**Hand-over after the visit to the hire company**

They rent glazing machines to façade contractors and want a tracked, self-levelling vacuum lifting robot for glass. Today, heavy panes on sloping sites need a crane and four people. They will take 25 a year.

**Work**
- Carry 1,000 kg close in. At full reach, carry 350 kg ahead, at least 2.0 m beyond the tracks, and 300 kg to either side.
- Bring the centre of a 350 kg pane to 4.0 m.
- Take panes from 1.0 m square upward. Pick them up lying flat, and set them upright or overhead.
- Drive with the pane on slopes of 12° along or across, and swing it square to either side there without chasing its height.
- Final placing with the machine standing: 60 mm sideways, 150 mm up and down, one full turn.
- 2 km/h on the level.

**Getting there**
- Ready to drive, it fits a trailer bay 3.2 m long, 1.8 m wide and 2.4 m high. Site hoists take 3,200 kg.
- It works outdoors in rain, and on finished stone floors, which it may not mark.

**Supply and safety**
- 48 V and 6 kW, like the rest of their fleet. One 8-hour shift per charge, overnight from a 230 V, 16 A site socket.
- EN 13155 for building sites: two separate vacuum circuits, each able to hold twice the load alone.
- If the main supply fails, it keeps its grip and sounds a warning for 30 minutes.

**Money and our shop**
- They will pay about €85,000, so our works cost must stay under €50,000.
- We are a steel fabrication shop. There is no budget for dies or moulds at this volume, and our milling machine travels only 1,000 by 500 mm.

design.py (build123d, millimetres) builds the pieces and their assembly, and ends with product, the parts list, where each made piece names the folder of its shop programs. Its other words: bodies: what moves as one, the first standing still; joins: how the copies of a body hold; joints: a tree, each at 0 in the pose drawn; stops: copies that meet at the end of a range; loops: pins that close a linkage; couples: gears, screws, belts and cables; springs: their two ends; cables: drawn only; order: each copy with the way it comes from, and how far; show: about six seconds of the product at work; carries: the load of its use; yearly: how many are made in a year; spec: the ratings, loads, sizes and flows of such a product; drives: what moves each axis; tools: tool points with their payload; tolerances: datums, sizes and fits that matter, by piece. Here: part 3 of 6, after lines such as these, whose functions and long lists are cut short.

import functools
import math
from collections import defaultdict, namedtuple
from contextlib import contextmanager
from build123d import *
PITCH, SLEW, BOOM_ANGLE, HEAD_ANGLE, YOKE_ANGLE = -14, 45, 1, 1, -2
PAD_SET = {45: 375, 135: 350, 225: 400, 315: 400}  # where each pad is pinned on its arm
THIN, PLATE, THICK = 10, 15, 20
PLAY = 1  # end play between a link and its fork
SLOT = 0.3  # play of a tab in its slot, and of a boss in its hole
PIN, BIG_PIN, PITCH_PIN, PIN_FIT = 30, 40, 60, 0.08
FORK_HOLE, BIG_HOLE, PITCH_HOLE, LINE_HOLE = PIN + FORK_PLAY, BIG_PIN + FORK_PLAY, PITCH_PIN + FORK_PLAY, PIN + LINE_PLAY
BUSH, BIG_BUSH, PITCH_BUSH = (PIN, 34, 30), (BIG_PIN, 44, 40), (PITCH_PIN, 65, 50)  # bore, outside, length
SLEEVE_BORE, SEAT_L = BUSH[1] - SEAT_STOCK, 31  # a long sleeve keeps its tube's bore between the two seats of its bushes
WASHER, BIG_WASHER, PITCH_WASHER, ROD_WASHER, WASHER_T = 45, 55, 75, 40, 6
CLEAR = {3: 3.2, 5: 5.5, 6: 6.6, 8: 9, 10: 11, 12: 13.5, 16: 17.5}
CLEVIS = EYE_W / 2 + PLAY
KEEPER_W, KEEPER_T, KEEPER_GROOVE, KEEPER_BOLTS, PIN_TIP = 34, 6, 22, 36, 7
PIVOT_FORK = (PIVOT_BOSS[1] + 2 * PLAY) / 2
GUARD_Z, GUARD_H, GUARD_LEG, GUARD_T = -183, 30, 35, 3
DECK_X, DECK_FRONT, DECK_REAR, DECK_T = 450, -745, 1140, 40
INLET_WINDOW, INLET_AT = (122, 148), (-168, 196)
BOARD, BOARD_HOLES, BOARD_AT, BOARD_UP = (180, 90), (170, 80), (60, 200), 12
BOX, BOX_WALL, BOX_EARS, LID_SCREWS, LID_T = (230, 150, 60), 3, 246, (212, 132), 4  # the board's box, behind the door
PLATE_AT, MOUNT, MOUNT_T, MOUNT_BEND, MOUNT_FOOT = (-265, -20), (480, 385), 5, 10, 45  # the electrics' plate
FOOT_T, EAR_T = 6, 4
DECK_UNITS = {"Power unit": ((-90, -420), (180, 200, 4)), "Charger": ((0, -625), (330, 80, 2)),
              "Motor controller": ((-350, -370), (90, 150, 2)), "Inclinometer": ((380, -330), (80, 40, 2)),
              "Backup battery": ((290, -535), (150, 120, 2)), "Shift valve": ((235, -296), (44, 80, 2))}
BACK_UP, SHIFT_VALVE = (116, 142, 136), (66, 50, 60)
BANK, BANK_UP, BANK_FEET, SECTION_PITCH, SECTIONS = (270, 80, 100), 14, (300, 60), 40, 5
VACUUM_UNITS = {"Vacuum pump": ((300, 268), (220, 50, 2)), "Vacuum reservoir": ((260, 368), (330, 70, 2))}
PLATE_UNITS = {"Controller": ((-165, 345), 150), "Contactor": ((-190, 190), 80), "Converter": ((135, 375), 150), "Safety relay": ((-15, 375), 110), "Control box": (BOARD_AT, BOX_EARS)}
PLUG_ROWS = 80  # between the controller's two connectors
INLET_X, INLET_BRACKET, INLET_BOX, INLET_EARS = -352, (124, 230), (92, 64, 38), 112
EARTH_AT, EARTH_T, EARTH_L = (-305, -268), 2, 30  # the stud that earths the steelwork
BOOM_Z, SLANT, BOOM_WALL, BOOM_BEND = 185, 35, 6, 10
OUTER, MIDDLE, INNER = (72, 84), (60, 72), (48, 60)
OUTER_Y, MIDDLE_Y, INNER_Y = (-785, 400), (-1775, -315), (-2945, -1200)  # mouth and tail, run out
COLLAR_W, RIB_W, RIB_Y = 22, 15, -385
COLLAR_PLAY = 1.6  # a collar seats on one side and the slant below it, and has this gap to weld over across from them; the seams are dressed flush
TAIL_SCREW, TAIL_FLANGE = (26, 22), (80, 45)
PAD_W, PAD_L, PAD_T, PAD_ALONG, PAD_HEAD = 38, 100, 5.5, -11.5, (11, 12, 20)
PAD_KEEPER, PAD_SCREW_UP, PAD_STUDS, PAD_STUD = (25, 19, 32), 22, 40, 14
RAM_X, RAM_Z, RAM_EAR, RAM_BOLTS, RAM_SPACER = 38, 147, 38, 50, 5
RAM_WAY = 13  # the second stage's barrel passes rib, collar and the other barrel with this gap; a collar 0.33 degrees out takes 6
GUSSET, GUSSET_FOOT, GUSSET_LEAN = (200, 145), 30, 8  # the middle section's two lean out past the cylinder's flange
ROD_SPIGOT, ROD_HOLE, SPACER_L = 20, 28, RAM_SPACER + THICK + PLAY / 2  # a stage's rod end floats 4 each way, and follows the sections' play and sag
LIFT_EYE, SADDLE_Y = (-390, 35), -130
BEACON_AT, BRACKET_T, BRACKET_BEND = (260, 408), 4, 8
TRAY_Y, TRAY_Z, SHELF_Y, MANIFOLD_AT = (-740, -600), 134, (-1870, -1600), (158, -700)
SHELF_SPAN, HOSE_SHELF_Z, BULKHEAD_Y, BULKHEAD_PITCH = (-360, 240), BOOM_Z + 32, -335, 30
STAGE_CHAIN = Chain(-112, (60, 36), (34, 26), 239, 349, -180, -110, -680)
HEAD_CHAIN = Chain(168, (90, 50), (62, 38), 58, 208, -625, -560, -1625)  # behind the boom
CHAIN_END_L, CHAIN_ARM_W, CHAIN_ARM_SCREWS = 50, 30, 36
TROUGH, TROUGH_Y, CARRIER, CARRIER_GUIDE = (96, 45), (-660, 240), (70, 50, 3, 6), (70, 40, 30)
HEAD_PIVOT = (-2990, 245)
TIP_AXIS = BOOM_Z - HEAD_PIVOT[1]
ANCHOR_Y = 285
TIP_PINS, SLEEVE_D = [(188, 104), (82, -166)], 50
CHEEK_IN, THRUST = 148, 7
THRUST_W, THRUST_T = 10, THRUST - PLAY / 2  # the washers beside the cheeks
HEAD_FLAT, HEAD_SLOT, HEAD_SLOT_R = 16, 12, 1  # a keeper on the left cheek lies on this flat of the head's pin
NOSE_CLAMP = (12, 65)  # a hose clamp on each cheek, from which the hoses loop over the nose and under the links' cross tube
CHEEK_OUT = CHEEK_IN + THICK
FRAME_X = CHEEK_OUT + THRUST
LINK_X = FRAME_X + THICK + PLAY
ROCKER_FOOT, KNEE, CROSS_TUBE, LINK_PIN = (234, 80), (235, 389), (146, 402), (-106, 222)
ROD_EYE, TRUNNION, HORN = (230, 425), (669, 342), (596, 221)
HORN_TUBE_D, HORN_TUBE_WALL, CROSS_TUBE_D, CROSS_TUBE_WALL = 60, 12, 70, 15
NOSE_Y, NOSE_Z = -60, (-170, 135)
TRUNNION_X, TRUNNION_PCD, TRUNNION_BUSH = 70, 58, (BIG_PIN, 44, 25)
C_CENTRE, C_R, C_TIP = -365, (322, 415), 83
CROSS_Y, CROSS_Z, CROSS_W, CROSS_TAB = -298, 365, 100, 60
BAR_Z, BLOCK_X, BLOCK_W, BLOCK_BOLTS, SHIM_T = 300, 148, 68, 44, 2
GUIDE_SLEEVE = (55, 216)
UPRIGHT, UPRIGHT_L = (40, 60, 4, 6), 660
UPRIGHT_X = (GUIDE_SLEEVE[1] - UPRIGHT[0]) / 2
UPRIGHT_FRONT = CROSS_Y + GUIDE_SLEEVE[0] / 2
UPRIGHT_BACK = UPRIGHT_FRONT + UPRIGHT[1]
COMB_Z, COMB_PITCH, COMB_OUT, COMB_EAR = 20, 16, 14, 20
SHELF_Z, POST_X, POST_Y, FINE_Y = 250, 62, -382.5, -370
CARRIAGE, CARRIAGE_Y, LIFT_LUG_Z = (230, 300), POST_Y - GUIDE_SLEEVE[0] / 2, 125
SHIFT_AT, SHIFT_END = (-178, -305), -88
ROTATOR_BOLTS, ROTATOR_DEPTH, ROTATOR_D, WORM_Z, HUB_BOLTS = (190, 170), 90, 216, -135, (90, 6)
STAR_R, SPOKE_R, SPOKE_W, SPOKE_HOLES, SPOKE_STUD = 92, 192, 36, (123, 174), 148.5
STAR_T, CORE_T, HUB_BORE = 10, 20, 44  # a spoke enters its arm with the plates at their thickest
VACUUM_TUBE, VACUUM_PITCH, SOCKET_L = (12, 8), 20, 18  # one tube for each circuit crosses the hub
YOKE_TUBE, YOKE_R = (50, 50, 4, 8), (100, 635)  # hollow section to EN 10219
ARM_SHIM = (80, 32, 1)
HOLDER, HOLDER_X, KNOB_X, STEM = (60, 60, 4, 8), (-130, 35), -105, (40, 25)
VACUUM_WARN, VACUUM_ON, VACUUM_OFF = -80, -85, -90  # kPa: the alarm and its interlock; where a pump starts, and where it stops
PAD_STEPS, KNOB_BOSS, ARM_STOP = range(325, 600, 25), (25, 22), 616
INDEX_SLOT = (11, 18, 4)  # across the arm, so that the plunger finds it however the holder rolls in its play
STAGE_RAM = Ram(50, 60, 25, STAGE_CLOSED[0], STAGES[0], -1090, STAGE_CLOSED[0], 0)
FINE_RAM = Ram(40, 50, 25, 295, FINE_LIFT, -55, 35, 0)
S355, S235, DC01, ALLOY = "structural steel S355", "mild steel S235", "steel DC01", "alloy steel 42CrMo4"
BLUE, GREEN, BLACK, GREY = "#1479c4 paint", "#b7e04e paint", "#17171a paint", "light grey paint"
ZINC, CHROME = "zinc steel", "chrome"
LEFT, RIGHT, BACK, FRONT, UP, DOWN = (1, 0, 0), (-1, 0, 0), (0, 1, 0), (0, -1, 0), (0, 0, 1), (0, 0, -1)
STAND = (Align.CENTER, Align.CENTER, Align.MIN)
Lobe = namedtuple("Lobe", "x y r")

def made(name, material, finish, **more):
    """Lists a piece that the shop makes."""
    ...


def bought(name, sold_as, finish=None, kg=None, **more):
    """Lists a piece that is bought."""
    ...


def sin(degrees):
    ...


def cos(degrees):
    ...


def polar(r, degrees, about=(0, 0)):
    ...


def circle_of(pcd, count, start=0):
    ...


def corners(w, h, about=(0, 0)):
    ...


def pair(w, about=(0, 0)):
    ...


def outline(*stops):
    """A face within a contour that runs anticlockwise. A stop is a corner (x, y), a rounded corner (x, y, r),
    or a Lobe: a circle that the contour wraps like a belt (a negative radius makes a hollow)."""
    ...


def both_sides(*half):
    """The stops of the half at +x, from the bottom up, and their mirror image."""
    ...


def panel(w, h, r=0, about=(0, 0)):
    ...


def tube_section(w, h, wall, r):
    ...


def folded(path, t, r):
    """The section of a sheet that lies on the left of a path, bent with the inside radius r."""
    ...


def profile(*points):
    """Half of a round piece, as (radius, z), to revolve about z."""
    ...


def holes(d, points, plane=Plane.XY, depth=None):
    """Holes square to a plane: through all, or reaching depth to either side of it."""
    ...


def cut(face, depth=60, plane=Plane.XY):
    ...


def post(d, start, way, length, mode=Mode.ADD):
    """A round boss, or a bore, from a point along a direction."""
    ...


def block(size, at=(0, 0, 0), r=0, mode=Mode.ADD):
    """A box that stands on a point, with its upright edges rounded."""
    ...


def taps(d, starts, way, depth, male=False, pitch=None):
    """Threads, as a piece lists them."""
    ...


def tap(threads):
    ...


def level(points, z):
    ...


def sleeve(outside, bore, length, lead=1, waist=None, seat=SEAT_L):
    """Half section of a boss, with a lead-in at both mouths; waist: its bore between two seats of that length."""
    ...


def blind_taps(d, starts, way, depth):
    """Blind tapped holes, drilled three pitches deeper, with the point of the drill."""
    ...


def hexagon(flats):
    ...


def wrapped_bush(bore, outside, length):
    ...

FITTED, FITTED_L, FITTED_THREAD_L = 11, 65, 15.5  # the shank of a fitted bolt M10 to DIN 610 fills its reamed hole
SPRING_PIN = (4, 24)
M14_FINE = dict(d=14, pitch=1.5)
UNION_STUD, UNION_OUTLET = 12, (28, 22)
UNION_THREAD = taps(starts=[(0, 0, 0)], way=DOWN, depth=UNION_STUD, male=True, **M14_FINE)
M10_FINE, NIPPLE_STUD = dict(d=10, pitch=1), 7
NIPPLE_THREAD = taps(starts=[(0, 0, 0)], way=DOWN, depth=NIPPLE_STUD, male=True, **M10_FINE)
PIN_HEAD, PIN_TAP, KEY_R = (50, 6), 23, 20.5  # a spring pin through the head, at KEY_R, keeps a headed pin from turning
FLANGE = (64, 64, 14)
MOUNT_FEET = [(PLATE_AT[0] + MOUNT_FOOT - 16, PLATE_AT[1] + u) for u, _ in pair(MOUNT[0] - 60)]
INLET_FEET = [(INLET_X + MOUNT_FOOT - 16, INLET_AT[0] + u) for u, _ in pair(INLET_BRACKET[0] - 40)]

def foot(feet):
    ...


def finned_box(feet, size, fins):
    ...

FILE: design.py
@bought("Charger", "on-board battery charger 230 V to 48 V 50 A, with fuse", "aluminium", 7)
def make_charger():
    return finned_box(DECK_UNITS["Charger"][1], (290, 102, 70), 12)


@bought("Motor controller", "pump motor controller 48 V 275 A, CAN", "aluminium", 2.5)
def make_motor_controller():
    return finned_box(DECK_UNITS["Motor controller"][1], (110, 116, 56), 6)


@bought("Inclinometer", "two-axis inclinometer, two channels, CAN, 24 V", "black plastic", 0.3)
def make_inclinometer():
    with BuildPart() as part:
        foot(DECK_UNITS["Inclinometer"][1])
        block((52, 60, 34), r=6)
    return part.part


@bought("Backup battery", "sealed uninterruptible DC supply 24 V 5 A with its own 3.4 Ah battery, charger, fuses, enable input and power-fail contact", "black plastic", 3.8)
def make_backup_battery():
    """Runs the second vacuum pump, the beacon and its sounder (2.7 A) for 40 minutes"""
    with BuildPart() as part:
        foot(DECK_UNITS["Backup battery"][1])
        block(BACK_UP, r=6)
    return part.part


@bought("Shift valve", "3/2 solenoid valve 24 V 0.8 A in a block with a pressure-reducing valve at 35 bar, two pilot ports and two drain ports", "steel", 1.6)
def make_shift_valve():
    """Shifts both track motors to 7 cc, and gathers their case drains; at rest they have 16 cc"""
    with BuildPart() as part:
        foot(DECK_UNITS["Shift valve"][1])
        block(SHIFT_VALVE, r=3)
        post(32, (8, 0, 36), FRONT, SHIFT_VALVE[1] / 2 + 45)
        for x, y in corners(36, 12):
            post(10, (x, y, SHIFT_VALVE[2]), UP, PORT_L)
    return part.part

BANK_TOP, BANK_ENDS = BANK_UP + BANK[2] + 14, 236


@bought("Valve bank", "proportional valve bank, five sections of 30 l/min, 24 V 1 A coils, with relief and enable valves, carry-over and hand overrides", "steel", 16)
def make_valve_bank():
    """Its feet lift it over the bolts of the slewing ring."""
    with BuildPart() as part:
        block(BANK, (0, 0, BANK_UP), 3)
        for s in (-1, 1):
            block((36, BANK[1], FOOT_T), (s * (BANK_FEET[0] / 2 - 7), 0, 0), 5)
            block((10, BANK[1] - 10, BANK_UP), (s * (BANK[0] / 2 - 5), 0, 0))
            post(20, (s * BANK_ENDS / 2, 0, BANK_TOP), DOWN, 14)
        holes(CLEAR[8], corners(*BANK_FEET))
        with Locations(Plane.XZ), GridLocations(SECTION_PITCH, 1, SECTIONS, 1), Locations((0, BANK_UP + 55)):
            Cylinder(18, 190)
        with Locations((0, 0, BANK_UP + BANK[2])), GridLocations(SECTION_PITCH, 38, SECTIONS, 2):
            Cylinder(9, 14, align=STAND)
    return part.part


@bought("Vacuum pump", "two-stage diaphragm vacuum pump 24 V 60 W, 20 l/min, -97 kPa, with filter, water trap and check valve", BLACK, 2.6)
def make_vacuum_pump():
    with BuildPart() as part:
        foot(VACUUM_UNITS["Vacuum pump"][1])
        post(68, (-90, 0, 38), LEFT, 120)
        block((62, 68, 104), (58, 0, FOOT_T), 8)
    return part.part


RELEASE_AT, RELEASE, RELEASE_COIL, SWITCH_AT = (70, 0, 130), (44, 34, 50), 26, (-70, 0, 160)  # on a reservoir
VACUUM_SENSOR, VACUUM_SENSOR_AT = (20, 34), (0, -RELEASE[1] / 2, 34)  # on a release valve
RESERVOIR_TAP = taps(starts=[RELEASE_AT], way=DOWN, depth=UNION_STUD, **M14_FINE)
RELEASE_THREADS = UNION_THREAD + taps(starts=[VACUUM_SENSOR_AT], way=BACK, depth=NIPPLE_STUD, **M10_FINE)


@bought("Vacuum reservoir", f"vacuum reservoir 3 litres with vacuum switch, on at {VACUUM_ON} kPa and off at {VACUUM_OFF} kPa, and a port M14x1.5", "aluminium", 2.1, threads=RESERVOIR_TAP)
def make_vacuum_reservoir():
    with BuildPart() as part:
        foot(VACUUM_UNITS["Vacuum reservoir"][1])
        revolve(Plane.XY.offset(64) * outline((-145, 0), (145, 0), (145, 60, 30), (-145, 60, 30)), Axis((0, 0, 64), LEFT))
        for at in (RELEASE_AT, SWITCH_AT):
            post(26, at, DOWN, 50)
        tap(RESERVOIR_TAP)
    return part.part


@bought("Release valve", "bistable 3/2 vacuum valve with two coils 24 V 0.4 A, hand override, gauge and sensor ports, adjustable stud M14x1.5", "aluminium", 0.35, threads=RELEASE_THREADS)
def make_release_valve():
    """One coil joins a circuit's pads to its reservoir, the other to the air"""
    wide, _, high = RELEASE
    with BuildPart() as part:
        block(RELEASE, r=4)
        post(28, (-wide / 2 - RELEASE_COIL, 0, 20), LEFT, wide + 2 * RELEASE_COIL)
        post(14, (0, 0, high), UP, PORT_L)
        tap(RELEASE_THREADS)
    return part.part


@bought("Vacuum sensor", "vacuum transducer 0 to -100 kPa, class 0.5, 4 to 20 mA, 24 V, stud M10x1 with captive seal", "nickel", 0.06, threads=NIPPLE_THREAD)
def make_vacuum_sensor():
    """Reads the pads' side of a release valve"""
    with BuildPart() as part:
        extrude(hexagon(22), 8)
        post(VACUUM_SENSOR[0], (0, 0, 0), UP, VACUUM_SENSOR[1])
        tap(NIPPLE_THREAD)
    return part.part


def angle_path(height):
    """A plate that stands on a folded foot, in (x, z)."""
    return [(0, height), (0, 0), (MOUNT_FOOT, 0)]


MOUNT_FACE = Plane((0, 0, 0), x_dir=(0, 1, 0), z_dir=(1, 0, 0))
FOOT_FACE = Plane((0, 0, 0), x_dir=(1, 0, 0), z_dir=(0, -1, 0))
PLATE_SCREWS = {name: pair(span, at) for name, (at, span) in PLATE_UNITS.items()}
INLET_SCREWS = [(INLET_AT[0], INLET_AT[1] + u) for u, _ in pair(INLET_EARS)]


@made("Electrics plate", S235, ZINC)
def make_electrics_plate():
    with BuildPart() as part:
        extrude(folded(angle_path(MOUNT[1]), MOUNT_T, MOUNT_BEND), MOUNT[0] / 2, both=True)
        holes(5, [(z - DECK_T, PLATE_AT[1] - y) for screws in PLATE_SCREWS.values() for y, z in screws], MOUNT_FACE, THIN)
        holes(CLEAR[8], [(x - PLATE_AT[0], PLATE_AT[1] - y) for x, y in MOUNT_FEET], FOOT_FACE, THIN)
    return part.part


@made("Inlet bracket", S235, BLACK)
def make_inlet_bracket():
    with BuildPart() as part:
        extrude(folded(angle_path(INLET_BRACKET[1]), MOUNT_T, MOUNT_BEND), INLET_BRACKET[0] / 2, both=True)
        holes(5, [(z - DECK_T, 0) for _, z in INLET_SCREWS], MOUNT_FACE, THIN)
        holes(CLEAR[8], [(x - INLET_X, y - INLET_AT[0]) for x, y in INLET_FEET], FOOT_FACE, THIN)
    return part.part


def eared_box(span, size):
    block((span + 16, min(size[1], 40), 4), r=4)
    block(size, r=6)
    holes(CLEAR[5], pair(span))


@bought("Mains inlet", "CEE wall inlet 230 V 16 A, IP44, in a closed back box with two cable glands", "#1f55c8 plastic", 0.22)
def make_mains_inlet():
    deep = INLET_BOX[2]
    with BuildPart() as part:
        eared_box(INLET_EARS, INLET_BOX)
        post(50, (0, 0, deep), UP, 38)
        post(44, (0, 0, deep + 8), UP, 30, Mode.SUBTRACT)
        for x, y in circle_of(18, 3):
            post(5, (x, y, deep + 8), UP, 26)
        for y, _ in pair(36):
            post(20, (-INLET_BOX[0] / 2 + 2, y, deep / 2), RIGHT, 24)
    return part.part


@bought("Earth lug", "ring terminal M8 with serrated washer, for 2.5 mm2", "nickel", 0.01, material="copper")
def make_earth_lug():
    with BuildPart() as part:
        extrude(outline(Lobe(0, 0, 8), (3, EARTH_L), (-3, EARTH_L)), EARTH_T)
        block((6, 12, 6), (0, EARTH_L - 6, 0), 1)
        holes(8.4, [(0, 0)])
    return part.part


@bought("Controller", "sealed mobile safety controller 24 V, CAN, for levelling, load moment, vacuum and valves", "black plastic", 1.2)
def make_controller():
    with BuildPart() as part:
        eared_box(PLATE_UNITS["Controller"][1], (128, 130, 42))
        for y, _ in pair(PLUG_ROWS):
            block((100, 26, 18), (0, y, 42), 4)
    return part.part


@bought("Contactor", "main contactor 48 V 250 A, coil 24 V, with mirror contact, terminal cover, and fuses for charger (63 A) and converter (15 A)", "black plastic", 0.9)
def make_contactor():
    with BuildPart() as part:
        eared_box(PLATE_UNITS["Contactor"][1], (58, 90, 56))
        block((50, 32, 18), (0, 25, 56), 4)
    return part.part


@bought("Safety relay", "sealed two-channel safety relay 24 V, category 3 PL d, with monitored reset, feedback loop and three force-guided contacts of 6 A", "#e0b814 plastic", 0.35)
def make_safety_relay():
    with BuildPart() as part:
        eared_box(PLATE_UNITS["Safety relay"][1], (90, 70, 45))
    return part.part


@bought("Converter", "DC/DC converter 48 V to 24 V 20 A, sealed, current limited", "aluminium", 0.9)
def make_converter():
    with BuildPart() as part:
        eared_box(PLATE_UNITS["Converter"][1], (128, 70, 40))
    return part.part


# The middles of the board's terminal blocks; their wires leave over the nearer edge
BOARD_COLUMNS = {("supply", "valves"): -67, ("key", "controls"): -39, ("switch 1", "pump 1"): -13, ("switch 2", "pump 2"): 13, ("alarm", "beacon"): 39, ("power fail", "back-up"): 65}
BOARD_TERMINALS = {name: (x, y) for names, x in BOARD_COLUMNS.items() for name, y in zip(names, (-37, 37))}
BOARD_PROPS, WIRE_UP = [(0, y) for y, _ in pair(BOARD_HOLES[1])], 7  # two plain posts of the box back the rows of terminals


@made("Relay board", "FR4", "green")
def make_relay_board():
    """Fuses each branch of both 24 V rails, and switches the controls, the beacon and the two vacuum pumps"""
    with BuildPart() as part:
        block((*BOARD, 1.6))
        holes(CLEAR[3], corners(*BOARD_HOLES))
    return part.part


BOX_TAPS = taps(3, level(corners(*BOARD_HOLES), BOARD_UP), DOWN, 6) + taps(5, level(corners(*LID_SCREWS), BOX[2]), DOWN, 10)


@bought("Control box", "polycarbonate enclosure 230 x 150 x 60, IP65, with brass inserts and twelve cable glands M16", "#b9bcc0 plastic", 0.42, threads=BOX_TAPS)
def make_control_box():
    with BuildPart() as part:
        eared_box(BOX_EARS, BOX)
        block((BOX[0] - 2 * BOX_WALL, BOX[1] - 2 * BOX_WALL, BOX[2]), (0, 0, 4), 3, Mode.SUBTRACT)
        for at in corners(*LID_SCREWS):
            block((14, 14, BOX[2]), (*at, 0), 3)
        for at in corners(*BOARD_HOLES) + BOARD_PROPS:
            post(7, (*at, 0), UP, BOARD_UP)
        tap(BOX_TAPS)
        for x, y in BOARD_TERMINALS.values():
            wall, out = (x, math.copysign(BOX[1] / 2 - BOX_WALL, y), BOARD_UP + WIRE_UP), (0, y, 0)
            post(20, wall, out, 22)
            post(8, wall, out, 22, Mode.SUBTRACT)
    return part.part


@bought("Box lid", "clear lid with foamed-in gasket for an enclosure 230 x 150", "clear", 0.14)
def make_box_lid():
    with BuildPart() as part:
        block((*BOX[:2], LID_T), r=6)
        holes(CLEAR[5], corners(*LID_SCREWS))
    return part.part


# ======== Boom. Sections and collars are drawn in (x, z) about the boom's axis, and run along the piece's z.

def hex_half(section, more=0):
    """From the seam on one side over the ridge to the other."""
    a, s = section[0] + more, section[1] + more
    shoulder = (s - a * sin(SLANT)) / cos(SLANT)
    return [(a, 0), (a, shoulder), (0, s / cos(SLANT)), (-a, shoulder), (-a, 0)]


def hex_stops(section, more=0):
    upper = hex_half(section, more)[1:4]
    return [(x, z, BOOM_BEND + BOOM_WALL + more) for x, z in upper + [(-x, -z) for x, z in upper]]


def hex_window(section):
    """The opening by which a collar goes over its section."""
    more = COLLAR_PLAY / 2
    return outline(*[(x + more, z + more * (1 - sin(SLANT)) / cos(SLANT), BOOM_BEND + BOOM_WALL - 2) for x, z, _ in hex_stops(section, more)])


def slant(section, turn):
    """The middle of a slanted face: z outward, x round the section, y along the boom. Turn 0 and 1 are above, 2 and 3 below."""
    sx, sz = ((1, 1), (-1, 1), (-1, -1), (1, -1))[turn]
    out, down = Vector(sx * sin(SLANT), sz * cos(SLANT), 0), Vector(sx * cos(SLANT), -sz * sin(SLANT), 0)
    return Plane(out * section[1] + down * PAD_ALONG, x_dir=out.cross(Vector(0, 0, -1)), z_dir=out)


def pad_taps(section):
    return [tuple(slant(section, turn).from_local_coords((0, 0, PAD_SCREW_UP)))[:2] for turn in range(4)]


TAIL_PAD_AT = PAD_L / 2 + 10


def boom_half(section, span, pads):
    with BuildPart() as part:
        extrude(folded(hex_half(section), BOOM_WALL, BOOM_BEND), span[1] - span[0])
        for turn in range(2 * pads):
            holes(PAD_STUD, [(0, TAIL_PAD_AT + u) for u, _ in pair(PAD_STUDS)], slant(section, turn), THIN)
        if not pads:
            holes(6, [TAIL_SCREW], Plane.YZ)
    return part.part


@made("Outer boom half", S355, BLUE)
def make_outer_boom_half():
    return boom_half(OUTER, OUTER_Y, pads=False)


@made("Middle boom half", S355, BLUE)
def make_middle_boom_half():
    return boom_half(MIDDLE, MIDDLE_Y, pads=True)


@made("Inner boom half", S355, BLUE)
def make_inner_boom_half():
    return boom_half(INNER, INNER_Y, pads=True)


def ram_seat(side):
    holes(STAGE_RAM.rod + 5, [(side * RAM_X, RAM_Z)])
    holes(CLEAR[8], corners(RAM_BOLTS, RAM_BOLTS, (side * RAM_X, RAM_Z)))


@made("Outer collar", S355, BLUE)
def make_outer_collar():
    top, (x, shoulder, r) = RAM_Z + RAM_EAR, hex_stops(OUTER, COLLAR_W)[0]
    with BuildPart() as part:
        stops = hex_stops(OUTER, COLLAR_W)
        extrude(outline((x, top, 12), (0, top), (0, stops[1][1] - 2), (-x, shoulder, r), *stops[3:]), THICK)
        cut(hex_window(OUTER))
        cut(outline(*[Lobe(-RAM_X, z, STAGE_RAM.outside / 2 + RAM_WAY) for z in (RAM_Z, top)]))
        ram_seat(1)
        holes(8, pad_taps(MIDDLE))
    return part.part


@made("Middle collar", S355, BLUE)
def make_middle_collar():
    x, top, stops = OUTER[0] + COLLAR_W + 2, RAM_Z + RAM_EAR, hex_stops(MIDDLE, COLLAR_W)
    with BuildPart() as part:
        extrude(outline(stops[0][:2], (x, top, 12), (-x, top, 12), stops[2][:2], *stops[3:]), THICK)
        cut(hex_window(MIDDLE))
        ram_seat(-1)
        holes(ROD_HOLE, [(RAM_X, RAM_Z)])
        holes(8, pad_taps(INNER))
    return part.part


@made("Collar gusset", S355, BLUE)
def make_collar_gusset():
    """Backs the ear on which a stage's cylinder acts, from the section's side wall: about 140 MPa at 25 kN."""
    long, high = GUSSET
    with BuildPart() as part:
        extrude(outline((0, 0), (long, 0, 5), (long, 20, 10), (22, high, 50), (0, high)), THIN)
    return part.part


@made("Rod anchor", S355, BLUE)
def make_rod_anchor():
    """Its arm holds the hose carrier."""
    (near, _), (far, _) = pair(CARRIER[0] + PLAY, (HEAD_CHAIN.x, 0))
    low, high = (HEAD_CHAIN.high - BOOM_Z + s * CARRIER[1] / 2 for s in (-1, 1))
    with BuildPart() as part:
        stops, edge = hex_stops(INNER, RIB_W), -RAM_X - RAM_EAR - 4
        arm = [(near, low, 3), (near, high), (far, high), (far, low, 3), (far + 18, low, 3), (far + 18, high + 22, 15), (stops[0][0], high + 22, 40)]
        extrude(outline(*arm, Lobe(-RAM_X, RAM_Z, RAM_EAR), (edge, RAM_Z + RAM_EAR, 12), (edge, GUSSET_FOOT - THIN, 20), *stops[3:5], stops[5][:2]), THICK)
        cut(hex_window(INNER))
        holes(ROD_HOLE, [(-RAM_X, RAM_Z)])
    return part.part


@made("Boom rib", S355, BLUE)
def make_boom_rib():
    """Spreads the lift cylinder's push; it ends on the lift lugs."""
    with BuildPart() as part:
        extrude(outline(*hex_stops(OUTER, RIB_W)), PLATE)
        cut(hex_window(OUTER))
        cut(panel(2 * (CLEVIS + THICK), BOOM_Z, 0, (0, -BOOM_Z / 2)))
        cut(panel(BOOM_Z, BOOM_Z, 0, (0, RAM_Z - FLANGE[1] / 2 - PLAY + BOOM_Z / 2)))
    return part.part


TAIL_PATH = [(s * OUTER[0], GUARD_T - y) for s, y in ((-1, TAIL_FLANGE[1]), (-1, 0), (1, 0), (1, TAIL_FLANGE[1]))]


@made("Boom tail plate", S235, BLUE)
def make_boom_tail_plate():
    """Comes off for greasing the ways of the tail pads."""
    (x, shoulder), (_, ridge) = hex_half((OUTER[0] - 8, OUTER[1]))[1:3]
    with BuildPart() as part:
        extrude(folded(TAIL_PATH, GUARD_T, GUARD_T), TAIL_FLANGE[0] / 2, both=True)
        extrude(Plane.XZ.offset(-GUARD_T) * outline(*both_sides((0, -ridge, 16), (x, -shoulder, 5), (x, shoulder, 5), (0, ridge, 16))), GUARD_T, dir=BACK)
        holes(CLEAR[6], [(-TAIL_SCREW[1], z) for z, _ in pair(2 * TAIL_SCREW[0])], Plane.YZ)
    return part.part


@made("Middle tail plate", S355, BLUE)
def make_middle_tail_plate():
    """Keeps the section's shape under its tail pads"""
    with BuildPart() as part:
        extrude(outline(*hex_stops(MIDDLE, -4)), THIN)
        Hole(30)
    return part.part


@made("Boom pivot lug", S355, BLUE)
def make_boom_pivot_lug():
    with BuildPart() as part:
        extrude(outline(Lobe(0, 0, 56), (95, BOOM_Z - 45, 30), (95, BOOM_Z + 25, 15), (SADDLE_Y + 15, BOOM_Z + 25, 15), (SADDLE_Y + 15, BOOM_Z - 45, 30)), THICK)
        Hole(BIG_HOLE / 2)
    return part.part


LUG_TOP = BOOM_Z - (OUTER[1] - CLEVIS * sin(SLANT)) / cos(SLANT)


@made("Lift lug", S355, BLUE)
def make_lift_lug():
    with BuildPart() as part:
        extrude(outline(Lobe(*LIFT_EYE, 50), (SADDLE_Y, 40), (SADDLE_Y, LUG_TOP), (LIFT_EYE[0] - 35, LUG_TOP)), THICK)
        holes(BIG_HOLE, [LIFT_EYE])
    return part.part


@made("Lift saddle", S355, BLUE)
def make_lift_saddle():
    x, ridge = OUTER[0] - 8, BOOM_Z - OUTER[1] / cos(SLANT)
    with BuildPart() as part:
        extrude(outline(*both_sides((x, 34, 8), (x, ridge + x * math.tan(math.radians(SLANT))), (0, ridge, BOOM_BEND + BOOM_WALL))), PLATE)
    return part.part


SHELF_PATH = [(0, 0), (80, 0), (80, -36)]
BULKHEADS = pair(BULKHEAD_PITCH, (STAGE_CHAIN.x, BULKHEAD_Y))


def chain_screws(chain, at=(0, 0)):
    return pair((chain.size[0] + chain.inside[0]) / 2, at)


@made("Hose shelf", S235, BLUE)
def make_hose_shelf():
    with BuildPart() as part:
        extrude(folded(SHELF_PATH, BRACKET_T, BRACKET_BEND), SHELF_SPAN[1] - SHELF_SPAN[0])
        for d, points in ((M14_FINE["d"] + PLAY / 2, BULKHEADS), (CLEAR[6], chain_screws(STAGE_CHAIN, (STAGE_CHAIN.x, STAGE_CHAIN.fixed)))):
            holes(d, [(-x - OUTER[0], y - SHELF_SPAN[0]) for x, y in points], Plane.XZ, THIN)
    return part.part


@made("Shelf gusset", S235, BLUE)
def make_shelf_gusset():
    root, corner, hem = SHELF_PATH
    with BuildPart() as part:
        extrude(outline(root, (0, hem[1] - 14), hem, (*corner, BRACKET_BEND)), BRACKET_T)
    return part.part


def chain_taps(chain):
    return taps(6, level(chain_screws(chain), -chain.size[1] / 2), UP, 12)


def chain_end(chain):
    with BuildPart() as part:
        extrude(Plane.XZ * panel(*chain.size, 3), CHAIN_END_L / 2, both=True)
        cut(panel(*chain.inside, 3), plane=Plane.XZ)
        tap(chain_taps(chain))
    return part.part


@bought("Stage chain end", "closed drag chain 60 x 36, radius 55, 765 long, with two end brackets and strain relief", "black plastic", 0.45, threads=chain_taps(STAGE_CHAIN))
def make_stage_chain_end():
    return chain_end(STAGE_CHAIN)


@bought("Head chain end", "closed drag chain 90 x 50, radius 75, 1,320 long, with two end brackets and strain relief", "black plastic", 1, threads=chain_taps(HEAD_CHAIN))
def make_head_chain_end():
    return chain_end(HEAD_CHAIN)


CHAIN_ARM_HOLES = pair(CHAIN_ARM_SCREWS, (-RAM_X, STAGE_CHAIN.moving)) + chain_screws(STAGE_CHAIN, (STAGE_CHAIN.x, STAGE_CHAIN.moving))


@made("Chain arm", S235, BLUE)
def make_chain_arm():
    """On the second stage's barrel, it tows that stage's chain."""
    with BuildPart() as part:
        extrude(outline(*[Lobe(*end(CHAIN_ARM_HOLES), CHAIN_ARM_W / 2) for end in (min, max)]), BRACKET_T)
        holes(CLEAR[6], CHAIN_ARM_HOLES)
    return part.part


TROUGH_Z = HEAD_CHAIN.low - HEAD_CHAIN.size[1] / 2
TROUGH_PATH = [(HEAD_CHAIN.x + s * TROUGH[0] / 2, TROUGH_Z + z) for s, z in ((1, TROUGH[1]), (1, 0), (-1, 0), (-1, TROUGH[1]))]
TROUGH_GAP = TROUGH_PATH[-1][0] - GUARD_T - PIVOT_FORK - THICK


@made("Chain trough", S235, BLACK)
def make_chain_trough():
    """The head's chain lays itself down in it as the boom draws in."""
    with BuildPart() as part:
        extrude(folded(TROUGH_PATH, GUARD_T, GUARD_T), TROUGH_Y[1] - TROUGH_Y[0], dir=UP)
        holes(CLEAR[6], chain_screws(HEAD_CHAIN, (HEAD_CHAIN.x, TROUGH_Y[1] - HEAD_CHAIN.fixed)), Plane.XZ)
    return part.part


@made("Trough hanger", S235, BLACK)
def make_trough_hanger():
    front, back = TROUGH_Y[0], TROUGH_Y[0] + 30
    with BuildPart() as part:
        extrude(outline((front, TROUGH_Z + 10), (back + 50, TROUGH_Z + 10, 8), (back + 50, TROUGH_Z + TROUGH[1], 8), (back, TRAY_Z), (front, TRAY_Z)), FOOT_T)
    return part.part


@made("Trough spacer", S235, BLACK)
def make_trough_spacer():
    """Holds the trough off the pivot lug"""
    with BuildPart() as part:
        extrude(panel(80, 30, 4, (0, HEAD_CHAIN.low)), TROUGH_GAP)
    return part.part


CARRIER_Y = (HEAD_PIVOT[0] + ANCHOR_Y, HEAD_CHAIN.moving - CHAIN_END_L / 2)
GUIDE_AT, CHAIN_SHELF_TOP = (HEAD_CHAIN.x, CARRIER_Y[1] - 70), HEAD_CHAIN.high - CARRIER[1] / 2 - PLAY - CARRIER_GUIDE[2]
GUIDE_SCREWS = pair(40, GUIDE_AT)


@made("Hose carrier", S355, BLUE)
def make_hose_carrier():
    """Takes the head's hoses from their chain to the boom's tip"""
    with BuildPart() as part:
        extrude(tube_section(*CARRIER), CARRIER_Y[1] - CARRIER_Y[0])
    return part.part


@made("Carrier tab", S235, BLUE)
def make_carrier_tab():
    """Tows the head's chain"""
    with BuildPart() as part:
        extrude(panel(HEAD_CHAIN.size[0] + 4, 2 * CHAIN_END_L, 8, (HEAD_CHAIN.x, CARRIER_Y[1])), BRACKET_T)
        holes(CLEAR[6], chain_screws(HEAD_CHAIN, (HEAD_CHAIN.x, HEAD_CHAIN.moving)))
    return part.part


@made("Carrier guide", "acetal (POM)", "white plastic")
def make_carrier_guide():
    """Steadies the carrier's free end"""
    with BuildPart() as part:
        Box(*CARRIER_GUIDE)
        holes(6, [Vector(at) - Vector(GUIDE_AT) for at in GUIDE_SCREWS])
    return part.part


@made("Manifold plate", S235, BLUE)
def make_manifold_plate():
    with BuildPart() as part:
        extrude(outline((OUTER[0], TRAY_Y[0]), (235, TRAY_Y[0], 8), (235, TRAY_Y[1] - 30, 8), (OUTER[0], TRAY_Y[1])), THIN)
        holes(CLEAR[8], pair(90, MANIFOLD_AT))
    return part.part


MANIFOLD_TAPS = taps(8, level(pair(90), 0), DOWN, 22)


@bought("Boom manifold", "bulkhead manifold with four hose couplings", "aluminium", 1.1, threads=MANIFOLD_TAPS)
def make_boom_manifold():
    with BuildPart() as part:
        block((128, 60, 60), (0, 0, -60), 2)
        tap(MANIFOLD_TAPS)
        for k in range(4):
            post(17, (28 * k - 42, -12, -60), DOWN, 42)
            post(15, (28 * k - 42, -12, -92), BACK, 26)
    return part.part


@made("Chain shelf", S235, BLUE)
def make_chain_shelf():
    """Carries the head's hoses past the middle section's mouth. Its tongue is narrow, to pass inside the head's frame."""
    x, edge, mouth = MIDDLE[0], GUIDE_AT[0] + CARRIER_GUIDE[0] / 2, MIDDLE_Y[0] + THICK
    with BuildPart() as part:
        extrude(outline((x, mouth + 20), (x + 35, mouth + 20, 8), (x + 35, SHELF_Y[0], 8), (FRAME_X - THIN, SHELF_Y[0], 8), (FRAME_X - THIN, MIDDLE_Y[0], 8),
                        (edge, MIDDLE_Y[0], 8), (edge, SHELF_Y[1], 8), (x, SHELF_Y[1])), FOOT_T)
        holes(CLEAR[6], GUIDE_SCREWS)
    return part.part


BEACON_PATH = [(0, 0), (0, BEACON_AT[1] - BOOM_Z), (100, BEACON_AT[1] - BOOM_Z)]
BEACON_X, BEACON_PITCH = 56, 50
BEACON_TAPS = taps(5, [(0, y, 0) for y, _ in pair(BEACON_PITCH)], UP, 10)


@made("Beacon bracket", S235, BLUE)
def make_beacon_bracket():
    with BuildPart() as part:
        extrude(folded(BEACON_PATH[::-1], BRACKET_T, BRACKET_BEND), 40, both=True)
        top = Plane((BEACON_X, BEACON_PATH[1][1], 0), x_dir=(1, 0, 0), z_dir=(0, 1, 0))
        holes(CLEAR[5], [(0, y) for y, _ in pair(BEACON_PITCH)], top, THIN)
        holes(12, [(0, 0)], top, THIN)
    return part.part


@bought("Beacon", "LED beacon, amber, 24 V 5 W, with sounder and brass inserts", "#f08a1c plastic", 0.25, threads=BEACON_TAPS)
def make_beacon():
    with BuildPart() as part:
        revolve(profile((0, 0), (40, 0), (40, 14), (37, 16), (35, 58, 9), (0, 60)), Axis.Z)
        tap(BEACON_TAPS)
    return part.part


@made("Mouth pad", "acetal (POM)", "white plastic")
def make_mouth_pad():
    """Its tongue lies between two sections, milled to suit them; its head lies under the keeper, with a horn at each side."""
    long, notch, high = PAD_HEAD
    with BuildPart() as part:
        extrude(Plane.YZ * outline((-PAD_L, 0), (long, 0), (long, high), (0, high), (0, PAD_T), (-PAD_L, PAD_T)), PAD_W / 2, both=True)
        block((PAD_KEEPER[0] + PLAY / 2, 4 * long, high), (0, 0, notch), mode=Mode.SUBTRACT)
    return part.part


@made("Pad keeper", S355, ZINC)
def make_pad_keeper():
    """Screwed to the collar, steel on steel; its lip takes the drag on a mouth pad."""
    (wide, long, top), head, foot = PAD_KEEPER, PAD_HEAD[0] + SLOT, PAD_HEAD[1] + SLOT
    with BuildPart() as part:
        extrude(outline((0, foot), (head, foot), (head, 2), (long, 2, 1), (long, top, 1), (0, top)), wide)
        holes(CLEAR[8], [(PAD_SCREW_UP - PAD_GAP, wide / 2)], Plane.YZ)
    return part.part


@made("Tail pad", "acetal (POM)", "white plastic")
def make_tail_pad():
    """Its studs stand in holes of the section that carries it"""
    with BuildPart() as part:
        block((PAD_W, PAD_L, PAD_T))
        for y, _ in pair(PAD_STUDS):
            post(PAD_STUD - PLAY / 2, (0, y, 0), DOWN, 5)
    return part.part


PAD_GAP = OUTER[1] - BOOM_WALL - MIDDLE[1] - PAD_T


@made("Rod spacer", S355, ZINC)
def make_rod_spacer():
    """Screwed tight to a stage's rod; its spigot is longer than the plate is thick, and loose in the plate's hole."""
    bore, spigot, end = CLEAR[12] / 2, ROD_SPIGOT / 2, SPACER_L
    with BuildPart() as part:
        revolve(profile((bore, 0), (WASHER / 2 - 1, 0), (WASHER / 2, 1), (WASHER / 2, RAM_SPACER), (spigot, RAM_SPACER), (spigot, end - 0.5), (spigot - 0.5, end), (bore, end)), Axis.Z)
    return part.part


# ======== Boom tip and tilt linkage, drawn in (y, z) from the head's pivot

@made("Tip plate", S355, BLUE)
def make_tip_plate():
    with BuildPart() as part:
        extrude(outline(Lobe(*TIP_PINS[1], 42), (ANCHOR_Y, TIP_AXIS - 25), (ANCHOR_Y, TIP_AXIS + 70), Lobe(*TIP_PINS[0], 42), (55, 0, 30)), PLATE)
        holes(SLEEVE_D + SLOT, TIP_PINS)
    return part.part


@made("Tip sleeve", S355, BLUE)
def make_tip_sleeve():
    with BuildPart() as part:
        revolve(sleeve(SLEEVE_D, FORK_HOLE, 2 * CHEEK_IN - PLAY), Axis.Z)
    return part.part


HEAD_KEEPER_TAPS = [(HEAD_FLAT + SLOT + KEEPER_W / 2, z) for z, _ in pair(KEEPER_BOLTS)]


def keyed_hole(at):
    """The seat of a headed pin, and of its spring pin."""
    holes(PIN, [at])
    holes(SPRING_PIN[0], [polar(KEY_R, 0, at)])


@made("Cheek", S355, BLUE)
def make_cheek():
    with BuildPart() as part:
        extrude(outline((NOSE_Y - 6, NOSE_Z[0] - 6, 6), (20, NOSE_Z[0] - 6, 30), Lobe(*TIP_PINS[1], 38), (142, -65, 150), (155, 12, 25), Lobe(*ROCKER_FOOT, 44), (300, 135, 60), (480, 176, 300),
                        Lobe(*HORN, 43), (470, 272, 250), (330, 248, 200), (160, 158, 25), (NOSE_Y - 6, NOSE_Z[1] + 8, 6)), THICK)
        holes(BIG_HOLE, [(0, 0)])
        holes(FORK_HOLE, TIP_PINS)
        keyed_hole(ROCKER_FOOT)
        holes(HORN_TUBE_D + SLOT, [HORN])
        holes(10, [NOSE_CLAMP, *HEAD_KEEPER_TAPS])
    return part.part


@made("Nose plate", S355, BLUE)
def make_nose_plate():
    """Ties the two cheeks together; the hoses for the head pass over it."""
    with BuildPart() as part:
        extrude(outline(*both_sides((CHEEK_IN, NOSE_Z[0]), (CHEEK_IN, NOSE_Z[1]))), PLATE)
        cut(panel(220, 44, 22, (0, -22)))
        cut(panel(120, 120, 40, (0, NOSE_Z[1])))
        cut(panel(180, 60, 25, (0, NOSE_Z[0])))
    return part.part


def round_tube(d, wall, length):
    with BuildPart() as part:
        Cylinder(d / 2, length, align=STAND)
        Hole(d / 2 - wall)
    return part.part


@made("Horn tube", S355, BLUE)
def make_horn_tube():
    return round_tube(HORN_TUBE_D, HORN_TUBE_WALL, 2 * CHEEK_OUT)


@made("Cross tube", S355, BLUE)
def make_cross_tube():
    return round_tube(CROSS_TUBE_D, CROSS_TUBE_WALL, 2 * LINK_X)


TRUNNION_SCREWS = [(TRUNNION[0] + y, TRUNNION[1] + z) for y, z in circle_of(TRUNNION_PCD, 4, 45)]


@made("Trunnion lug", S355, BLUE)
def make_trunnion_lug():
    with BuildPart() as part:
        extrude(outline(Lobe(*HORN, 48), Lobe(*TRUNNION, 42)), THICK)
        holes(HORN_TUBE_D + SLOT, [HORN])
        holes(BIG_PIN, [TRUNNION])
        holes(8, TRUNNION_SCREWS)
    return part.part


TRUNNION_PIN_L, TRUNNION_FLANGE = THICK + PLAY + TRUNNION_BUSH[2] + 1, 75


@made("Trunnion pin", ALLOY, CHROME)
def make_trunnion_pin():
    """Its flange is screwed to the lug; its end runs in a bush in the cylinder's collar."""
    r, rim = (BIG_PIN - PIN_FIT) / 2, TRUNNION_FLANGE / 2
    with BuildPart() as part:
        revolve(profile((0, -THIN), (rim - 1, -THIN), (rim, 1 - THIN), (rim, 0), (r, 0), (r, TRUNNION_PIN_L - 2), (r - 1, TRUNNION_PIN_L), (0, TRUNNION_PIN_L)), Axis.Z)
        holes(CLEAR[8], circle_of(TRUNNION_PCD, 4, 45))
    return part.part


def band(a, through, b, width):
    """A curved strap about the arc through three points."""
    with BuildSketch() as strap:
        SlotArc(Edge.make_three_point_arc(a, through, b), width)
    return strap.sketch


@made("Rocker", S355, BLUE)
def make_rocker():
    with BuildPart() as part:
        extrude(band(ROCKER_FOOT, (274, 235), KNEE, 56), THICK, dir=UP)
        with Locations(ROCKER_FOOT, KNEE):
            Cylinder(42, THICK, align=STAND)
        fillet([e for e in part.edges().filter_by(Axis.Z) if ROCKER_FOOT[1] + 5 < e.center().Y < KNEE[1] - 5], 25)
        holes(BUSH[1], [ROCKER_FOOT])
        keyed_hole(KNEE)
    return part.part


LINK_HOLE = (-54, 282)


@made("Tilt link", S355, BLUE)
def make_tilt_link():
    with BuildPart() as part:
        extrude(band(KNEE, (55, 366), LINK_PIN, 64), PLATE, dir=UP)
        for at, r in ((KNEE, 42), (CROSS_TUBE, 44), (LINK_HOLE, 42), (LINK_PIN, 44)):
            post(2 * r, (*at, 0), UP, PLATE)
        holes(BUSH[1], [KNEE, LINK_PIN])
        holes(PIN, [LINK_HOLE])
    return part.part

@made("Rod lug", S355, BLUE)
def make_rod_lug():
    with BuildPart() as part:
        extrude(outline(Lobe(*CROSS_TUBE, 50), Lobe(*ROD_EYE, 32)), PLATE)
        holes(CROSS_TUBE_D + SLOT, [CROSS_TUBE])
        holes(FORK_HOLE, [ROD_EYE])
    return part.part


@bought("Rocker bush", "steel-backed PTFE composite plain bearing 30x34x20, ISO 3547, 140 MPa moving", "steel", 0.03)
def make_rocker_bush():
    """Needs no grease; 46 MPa with the rated load lying flat"""
    return wrapped_bush(*BUSH[:2], THICK)


@bought("Head bush", "steel-backed PTFE composite plain bearing 40x44x20, ISO 3547, 140 MPa moving", "steel", 0.04)
def make_head_bush():
    """Needs no grease; 23 MPa with the rated load lying flat"""
    return wrapped_bush(*BIG_BUSH[:2], THICK)


def thrust_washer(pin):
    with BuildPart() as part:
        revolve(sleeve(pin + 2 * THRUST_W, pin + PLAY / 2, THRUST_T, lead=0.5), Axis.Z)
    return part.part


@made("Thrust washer", "acetal (POM)", "black plastic")
def make_thrust_washer():
    return thrust_washer(PIN)


@made("Big thrust washer", "acetal (POM)", "black plastic")
def make_big_thrust_washer():
    return thrust_washer(BIG_PIN)


# ======== Head

HEAD_LINK_PIN = polar(math.hypot(*LINK_PIN), math.degrees(math.atan2(LINK_PIN[1], LINK_PIN[0])) - HEAD_ANGLE)


def c_plate(shift_hole):
    middle = sum(C_R) / 2
    with BuildPart() as part:
        extrude(band(polar(middle, -C_TIP, (C_CENTRE, 0)), (C_CENTRE + middle, 0), polar(middle, C_TIP, (C_CENTRE, 0)), C_R[1] - C_R[0]), THICK, dir=UP)
        post(100, (-12, 0, 0), UP, THICK)
        post(100, (*HEAD_LINK_PIN, 0), UP, THICK)
        Hole(BIG_BUSH[1] / 2)
        keyed_hole(HEAD_LINK_PIN)
        for s in (1, -1):
            cut(panel(CROSS_TAB + SLOT, PLATE + SLOT, 0, (CROSS_Y, s * (CROSS_Z + PLATE / 2))))
        if shift_hole:
            holes(CLEAR[12], [SHIFT_AT])
    return part.part


@made("Left C plate", S355, BLUE)
def make_left_c_plate():
    return c_plate(shift_hole=True)


@made("Right C plate", S355, BLUE)
def make_right_c_plate():
    return c_plate(shift_hole=False)


@made("Cross plate", S355, BLUE)
def make_cross_plate():
    x, tab, w = FRAME_X, CROSS_TAB / 2, CROSS_W / 2
    with BuildPart() as part:
        extrude(outline(*both_sides((x, -w), (x, -tab), (x + THICK - 4, -tab), (x + THICK - 4, tab), (x, tab), (x, w))), PLATE)
        holes(CLEAR[10], corners(2 * BLOCK_X + THICK, BLOCK_BOLTS))
    return part.part


@made("Bar block", S355, BLUE)
def make_bar_block():
    foot = CROSS_Z - BAR_Z - SHIM_T
    with BuildPart() as part:
        extrude(outline(Lobe(0, 0, 32), (BLOCK_W / 2, foot), (-BLOCK_W / 2, foot)), THICK)
        Hole(PIN / 2)
        blind_taps(10, [(x, foot, THICK / 2) for x, _ in pair(BLOCK_BOLTS)], FRONT, 23)
    return part.part


@bought("Bar shim", "laminated steel shim 2 thick, in layers of 0.05", "steel")
def make_bar_shim():
    """Peeled until the two bars lie at the centres of the carriage's bushes"""
    with BuildPart() as part:
        block((THICK, BLOCK_W, SHIM_T))
        holes(CLEAR[10], [(0, y) for y, _ in pair(BLOCK_BOLTS)])
    return part.part


def guide_sleeve():
    """The seats of a pair are bored to their centres after welding."""
    with BuildPart() as part:
        revolve(sleeve(GUIDE_SLEEVE[0], BUSH[1], GUIDE_SLEEVE[1], waist=SLEEVE_BORE), Axis.Z)
    return part.part


@made("Guide sleeve", S355, BLUE)
def make_guide_sleeve():
    return guide_sleeve()


@made("Lift sleeve", S355, BLUE)
def make_lift_sleeve():
    return guide_sleeve()


@made("Upright", S355, BLUE)
def make_upright():
    with BuildPart() as part:
        extrude(tube_section(*UPRIGHT), UPRIGHT_L / 2, both=True)
        holes(6, [(0, COMB_Z - COMB_EAR)], Plane.YZ.offset(UPRIGHT[0] / 2), THIN)
    return part.part


@bought("Hose comb", "polyamide clamp for three hoses of 10 to 12, with a screw ear", "black plastic", 0.02)
def make_hose_comb():
    """On the left upright, it parts the hoses' loop for the tilt from their loop for the fine lift"""
    with BuildPart() as part:
        block((3 * COMB_PITCH + 6, 20, 2 * COMB_OUT), r=3)
        extrude(outline(Lobe(0, -COMB_EAR, 9), Lobe(0, 0, 9)), EAR_T)
        holes(12, [(k * COMB_PITCH, COMB_OUT) for k in (-1, 0, 1)], Plane.XZ)
        holes(CLEAR[6], [(0, -COMB_EAR)])
    return part.part


@made("Carriage shelf", S355, BLUE)
def make_carriage_shelf():
    x, front = GUIDE_SLEEVE[1] / 2, CARRIAGE_Y + 2
    with BuildPart() as part:
        extrude(outline(*both_sides((x - 15, front, 20), (x, UPRIGHT_FRONT - 60, 40), (x, UPRIGHT_FRONT))), THICK)
        holes(FORK_HOLE, pair(2 * POST_X, (0, POST_Y)))
        holes(FINE_RAM.outside + 1, [(0, FINE_Y)])
        holes(CLEAR[8], corners(RAM_BOLTS, RAM_BOLTS, (0, FINE_Y)))
    return part.part


HEAD_VALVE_SCREWS, NODE_SCREWS = [(0, z) for z, _ in pair(150)], pair(100)
LEAD_SLOTS, HEAD_VALVES, HEAD_COILS = pair(96, (0, 178)), (130, 100, 60), 98
# The pairs of ports lie on the block's top (1) and bottom (-1), so that the hoses run between the uprights, outside the nose's sweep
HEAD_PORTS = {"supply": (14, 1), "tilt": (-14, 1), "rotation": (-21, -1), "side shift": (0, -1), "fine lift": (21, -1)}
VALVE_FACE, PORT_OUT, PORT_L = UPRIGHT_FRONT + UPRIGHT[3] + THIN, 32, 8


@made("Valve plate", S355, BLUE)
def make_valve_plate():
    with BuildPart() as part:
        x = UPRIGHT_X - UPRIGHT[0] / 2
        extrude(outline(*both_sides((x, -100), (x, SHELF_Z - 15))), THIN)
        for at in LEAD_SLOTS:
            cut(panel(20, 66, 10, at))
        holes(8, HEAD_VALVE_SCREWS)
        holes(5, NODE_SCREWS)
    return part.part


@bought("Head valves", "manifold with four proportional cartridge valves of 8 l/min, 24 V 1 A coils, and a pressure-reducing valve at 65 bar ahead of the rotator's", "aluminium", 4.5)
def make_head_valves():
    with BuildPart() as part:
        block((30, 174, FOOT_T), r=5)
        block(HEAD_VALVES, r=3)
        for x, _ in pair(HEAD_COILS):
            post(30, (x, -125, PORT_OUT), BACK, 250)
        for x, up in HEAD_PORTS.values():
            for z, _ in pair(20, (PORT_OUT, 0)):
                post(15, (x, -up * HEAD_VALVES[1] / 2, z), (0, -up, 0), PORT_L)
        extrude(Pos(0, 0, HEAD_VALVES[2]) * hexagon(22), 14)  # the reducing valve
        holes(CLEAR[8], HEAD_VALVE_SCREWS)
    return part.part


@bought("Head node", "sealed input and output node 24 V, CAN, with tilt sensor", "black plastic", 0.4)
def make_head_node():
    with BuildPart() as part:
        eared_box(100, (80, 110, 34))
    return part.part


@made("Shift lug", S355, BLUE)
def make_shift_lug():
    with BuildPart() as part:
        extrude(outline((UPRIGHT_BACK, SHIFT_AT[1] - 24), Lobe(*SHIFT_AT, 22), (UPRIGHT_BACK, SHIFT_AT[1] + 45)), PLATE)
        holes(CLEAR[12], [SHIFT_AT])
    return part.part


@made("Carriage plate", S355, BLUE)
def make_carriage_plate():
    with BuildPart() as part:
        extrude(panel(*CARRIAGE, 15), PLATE)
        holes(12, corners(*ROTATOR_BOLTS))
    return part.part


@made("Fine lift lug", S355, BLUE)
def make_fine_lift_lug():
    with BuildPart() as part:
        extrude(outline((-32, CARRIAGE_Y), (32, CARRIAGE_Y), Lobe(0, FINE_Y, 24)), THICK)
        holes(CLEAR[12], [(0, FINE_Y)])
    return part.part


ROTATOR = "slewing drive 7 inch: ball ring with worm gearbox 73:1, 1500 N m, orbital motor 50 cc with cross-port relief valves at 77 bar, encoder and two-way vacuum rotary joint with O-ring push-in sockets 12"
ROTATOR_TAPS = taps(12, level(circle_of(*HUB_BOLTS, 30), ROTATOR_DEPTH), DOWN, 22)
RELIEF_X, RELIEF_OUT = -162, 20  # the block of the relief valves, on the motor's back
VACUUM_LEVELS, INLET_TAIL = {-1: 45, 1: 54}, (20, ROTATOR_D / 2 + 18)  # each circuit has its own sealed groove


@bought("Rotator housing", ROTATOR, BLUE, 19)
def make_rotator_housing():
    with BuildPart() as part:
        block((CARRIAGE[0] - 6, ROTATOR_BOLTS[1] + 34, THICK), r=12)
        post(ROTATOR_D, (0, 0, 0), UP, 62)
        post(62, (-85, WORM_Z, 33), LEFT, 170)
        post(64, (-85, WORM_Z, 33), RIGHT, 110)
        block((56, 44, 36), (RELIEF_X, WORM_Z, -RELIEF_OUT), 3)
        for s, z in VACUUM_LEVELS.items():
            post(14, (s * INLET_TAIL[0], INLET_TAIL[1], z), FRONT, 25)
            post(6, (s * INLET_TAIL[0], INLET_TAIL[1], z), FRONT, 75, Mode.SUBTRACT)
        revolve(profile((0, 10), (89.2, 10), (89.2, 40.1), (62.05, 40.1), (62.05, 63), (0, 63)), Axis.Z, mode=Mode.SUBTRACT)
        holes(CLEAR[12], corners(*ROTATOR_BOLTS))
    return part.part


@bought("Rotator ring", ROTATOR, "steel", 9, threads=ROTATOR_TAPS)
def make_rotator_ring():
    with BuildPart() as part:
        revolve(profile((0, 10.1), (89, 10.1), (89, 40), (62, 40), (62, ROTATOR_DEPTH), (0, ROTATOR_DEPTH)), Axis.Z)
        for s, z in VACUUM_LEVELS.items():
            x = s * VACUUM_PITCH / 2
            revolve(Plane.XZ * panel(10, 6.5, 0, (62, z)), Axis.Z, mode=Mode.SUBTRACT)
            post(6, (x, 0, z), (s, 0, 0), 50, Mode.SUBTRACT)
            post(VACUUM_TUBE[1], (x, 0, z - 4), UP, ROTATOR_DEPTH, Mode.SUBTRACT)
            post(VACUUM_TUBE[0], (x, 0, ROTATOR_DEPTH), DOWN, SOCKET_L, Mode.SUBTRACT)
        tap(ROTATOR_TAPS)
    return part.part


# ======== Yoke. The hub is drawn in its own plane, with z toward the pane.

SPOKES = range(0, 360, 45)
HUB_T = 2 * STAR_T + CORE_T
MANIFOLD_SCREWS = [(0, y) for y, _ in pair(58)]


def star(angles, r, width, reach):
    root = math.sqrt(r ** 2 - width ** 2 / 4)
    spoke = [(root, -width / 2), (reach, -width / 2), (reach, width / 2), (root, width / 2)]
    return outline(*[(*polar(v, a + 90, polar(u, a)), 5) for a in angles for u, v in spoke])


@made("Star plate", S355, ZINC)
def make_star_plate():
    with BuildPart() as part:
        extrude(star(SPOKES, STAR_R, SPOKE_W, SPOKE_R), STAR_T)
        Hole(HUB_BORE / 2)
        holes(CLEAR[12], circle_of(*HUB_BOLTS, 30))
        holes(FITTED, [polar(r, a) for a in SPOKES for r in SPOKE_HOLES])
        holes(16 + SLOT, [polar(SPOKE_STUD, a) for a in SPOKES])
        holes(5, MANIFOLD_SCREWS)
    return part.part


@made("Hub core", S355, ZINC)
def make_hub_core():
    """Fills the four spokes that carry the arms"""
    with BuildPart() as part:
        extrude(star(PAD_SET, STAR_R - 4, SPOKE_W - 6, SPOKE_R - 4), CORE_T)
        Hole(HUB_BORE / 2)
        holes(CLEAR[12], circle_of(*HUB_BOLTS, 30))
        holes(FITTED, [polar(r, a) for a in PAD_SET for r in SPOKE_HOLES])
    return part.part


@made("Spoke stud", S355, ZINC)
def make_spoke_stud():
    end = STAR_T - 3
    with BuildPart() as part:
        revolve(profile((0, -end), (7.5, -end), (8, 0.5 - end), (8, 0), (14, 0), (14, CORE_T), (8, CORE_T), (8, CORE_T + end - 0.5), (7.5, CORE_T + end), (0, CORE_T + end)), Axis.Z)
    return part.part


BARB = (24, 44, 44)


@bought("Vacuum tube", "polyurethane tube 12 x 8, cut to length", "clear", 0.006, material="PU")
def make_vacuum_tube():
    """Sealed at both ends by the O-ring of its socket"""
    with BuildPart() as part:
        Cylinder(VACUUM_TUBE[0] / 2, HUB_T + 2 * SOCKET_L, align=STAND)
        Hole(VACUUM_TUBE[1] / 2)
    return part.part


@bought("Vacuum manifold", "two-circuit vacuum manifold with two O-ring push-in sockets 12 and four self-sealing couplers", "nickel", 0.7)
def make_vacuum_manifold():
    x, y, z = BARB
    with BuildPart() as part:
        post(70, (0, 0, 0), UP, 4)
        block((40, 30, z + 14), r=4)
        block((2 * x + 24, 26, 24), (0, 0, z - 12), 4)
        block((26, 44, 3), (0, 0, z + 14), 3)
        for s in (-1, 1):
            post(9, (0, s * 10, z + 17), UP, 2.5)
            post(16, (s * x, -y, z), BACK, 2 * y)
            for at in (-y + 9, y - 9):
                extrude(Plane((s * x, at, z), x_dir=LEFT, z_dir=BACK) * hexagon(19), 5, both=True)
        for s in (-1, 1):
            post(VACUUM_TUBE[0], (s * VACUUM_PITCH / 2, 0, 0), UP, SOCKET_L, Mode.SUBTRACT)
            post(VACUUM_TUBE[1], (s * VACUUM_PITCH / 2, 0, 0), UP, z + 4, Mode.SUBTRACT)
            post(VACUUM_TUBE[1] - 1, (s * VACUUM_PITCH / 2, 0, z), (s, 0, 0), x - VACUUM_PITCH / 2, Mode.SUBTRACT)
            post(VACUUM_TUBE[1], (s * x, -y, z), BACK, 2 * y, Mode.SUBTRACT)
        holes(CLEAR[5], MANIFOLD_SCREWS)
    return part.part


@made("Yoke arm", S355, ZINC)
def make_yoke_arm():
    with BuildPart() as part:
        extrude(Plane.YZ.offset(YOKE_R[0]) * tube_section(*YOKE_TUBE), YOKE_R[1] - YOKE_R[0])
        holes(FITTED, [(r, 0) for r in SPOKE_HOLES])
        for r in PAD_STEPS:
            cut(panel(*INDEX_SLOT, (r + KNOB_X, 0)), THIN, Plane.XZ.offset(-YOKE_TUBE[0] / 2))
        holes(6, [(ARM_STOP, 0)], Plane.XY.offset(-YOKE_TUBE[1] / 2), THIN)
    return part.part


@bought("Arm shim", "laminated stainless steel shim 1.5 thick, in layers of 0.05", "steel")
def make_arm_shim():
    """Peeled to fill the gap between a spoke and its arm's wall, so that the bolts clamp solid steel"""
    with BuildPart() as part:
        block(ARM_SHIM, (SPOKE_STUD, 0, 0))
        holes(FITTED + PLAY, [(r, 0) for r in SPOKE_HOLES])
    return part.part


@bought("Tube cap", "ribbed end cap for square tube 50", "black plastic", 0.02, material="LDPE")
def make_tube_cap():
    w, h, wall, r = YOKE_TUBE
    with BuildPart() as part:
        block((w, h, 4), r=r)
        block((w - 2 * wall, h - 2 * wall, 14), (0, 0, -14), r - wall)
    return part.part


@made("Pad holder", S355, ZINC)
def make_pad_holder():
    with BuildPart() as part:
        extrude(Plane.YZ.offset(HOLDER_X[0]) * tube_section(*HOLDER), HOLDER_X[1] - HOLDER_X[0])
        holes(CLEAR[16], [(KNOB_X, 0)], Plane.XZ.offset(-HOLDER[0] / 2), THIN)
    return part.part


@made("Pad stem", S355, ZINC)
def make_pad_stem():
    with BuildPart() as part:
        Cylinder(STEM[0] / 2, STEM[1], align=STAND)
        chamfer(part.edges().filter_by(GeomType.CIRCLE), 1)
        Hole(8)
    return part.part


M16_FINE = dict(d=16, pitch=1.5)


@made("Knob boss", S355, ZINC, threads=taps(starts=[(0, 0, 0)], way=UP, depth=KNOB_BOSS[1], **M16_FINE))
def make_knob_boss():
    with BuildPart() as part:
        Cylinder(KNOB_BOSS[0] / 2, KNOB_BOSS[1], align=STAND)
        chamfer(part.edges().filter_by(GeomType.CIRCLE), 1)
        Hole(8)
    return part.part


PLUNGER = "spring-loaded index plunger M16x1.5, hardened pin 10, stroke 12, with star knob 50"
PLUNGER_L, PLUNGER_PIN, PLUNGER_STROKE = 25, 10, 12
PLUNGER_THREAD = taps(starts=[(0, 0, 0)], way=DOWN, depth=PLUNGER_L, male=True, **M16_FINE)


@bought("Plunger body", PLUNGER, "blackened steel", 0.04, threads=PLUNGER_THREAD)
def make_plunger_body():
    with BuildPart() as part:
        extrude(hexagon(19), 8)
        tap(PLUNGER_THREAD)
        Hole(PLUNGER_PIN / 2 + 0.05)
        post(PLUNGER_PIN + 2.2, (0, 0, -PLUNGER_L + 4), UP, PLUNGER_STROKE + 3.1, Mode.SUBTRACT)
    return part.part
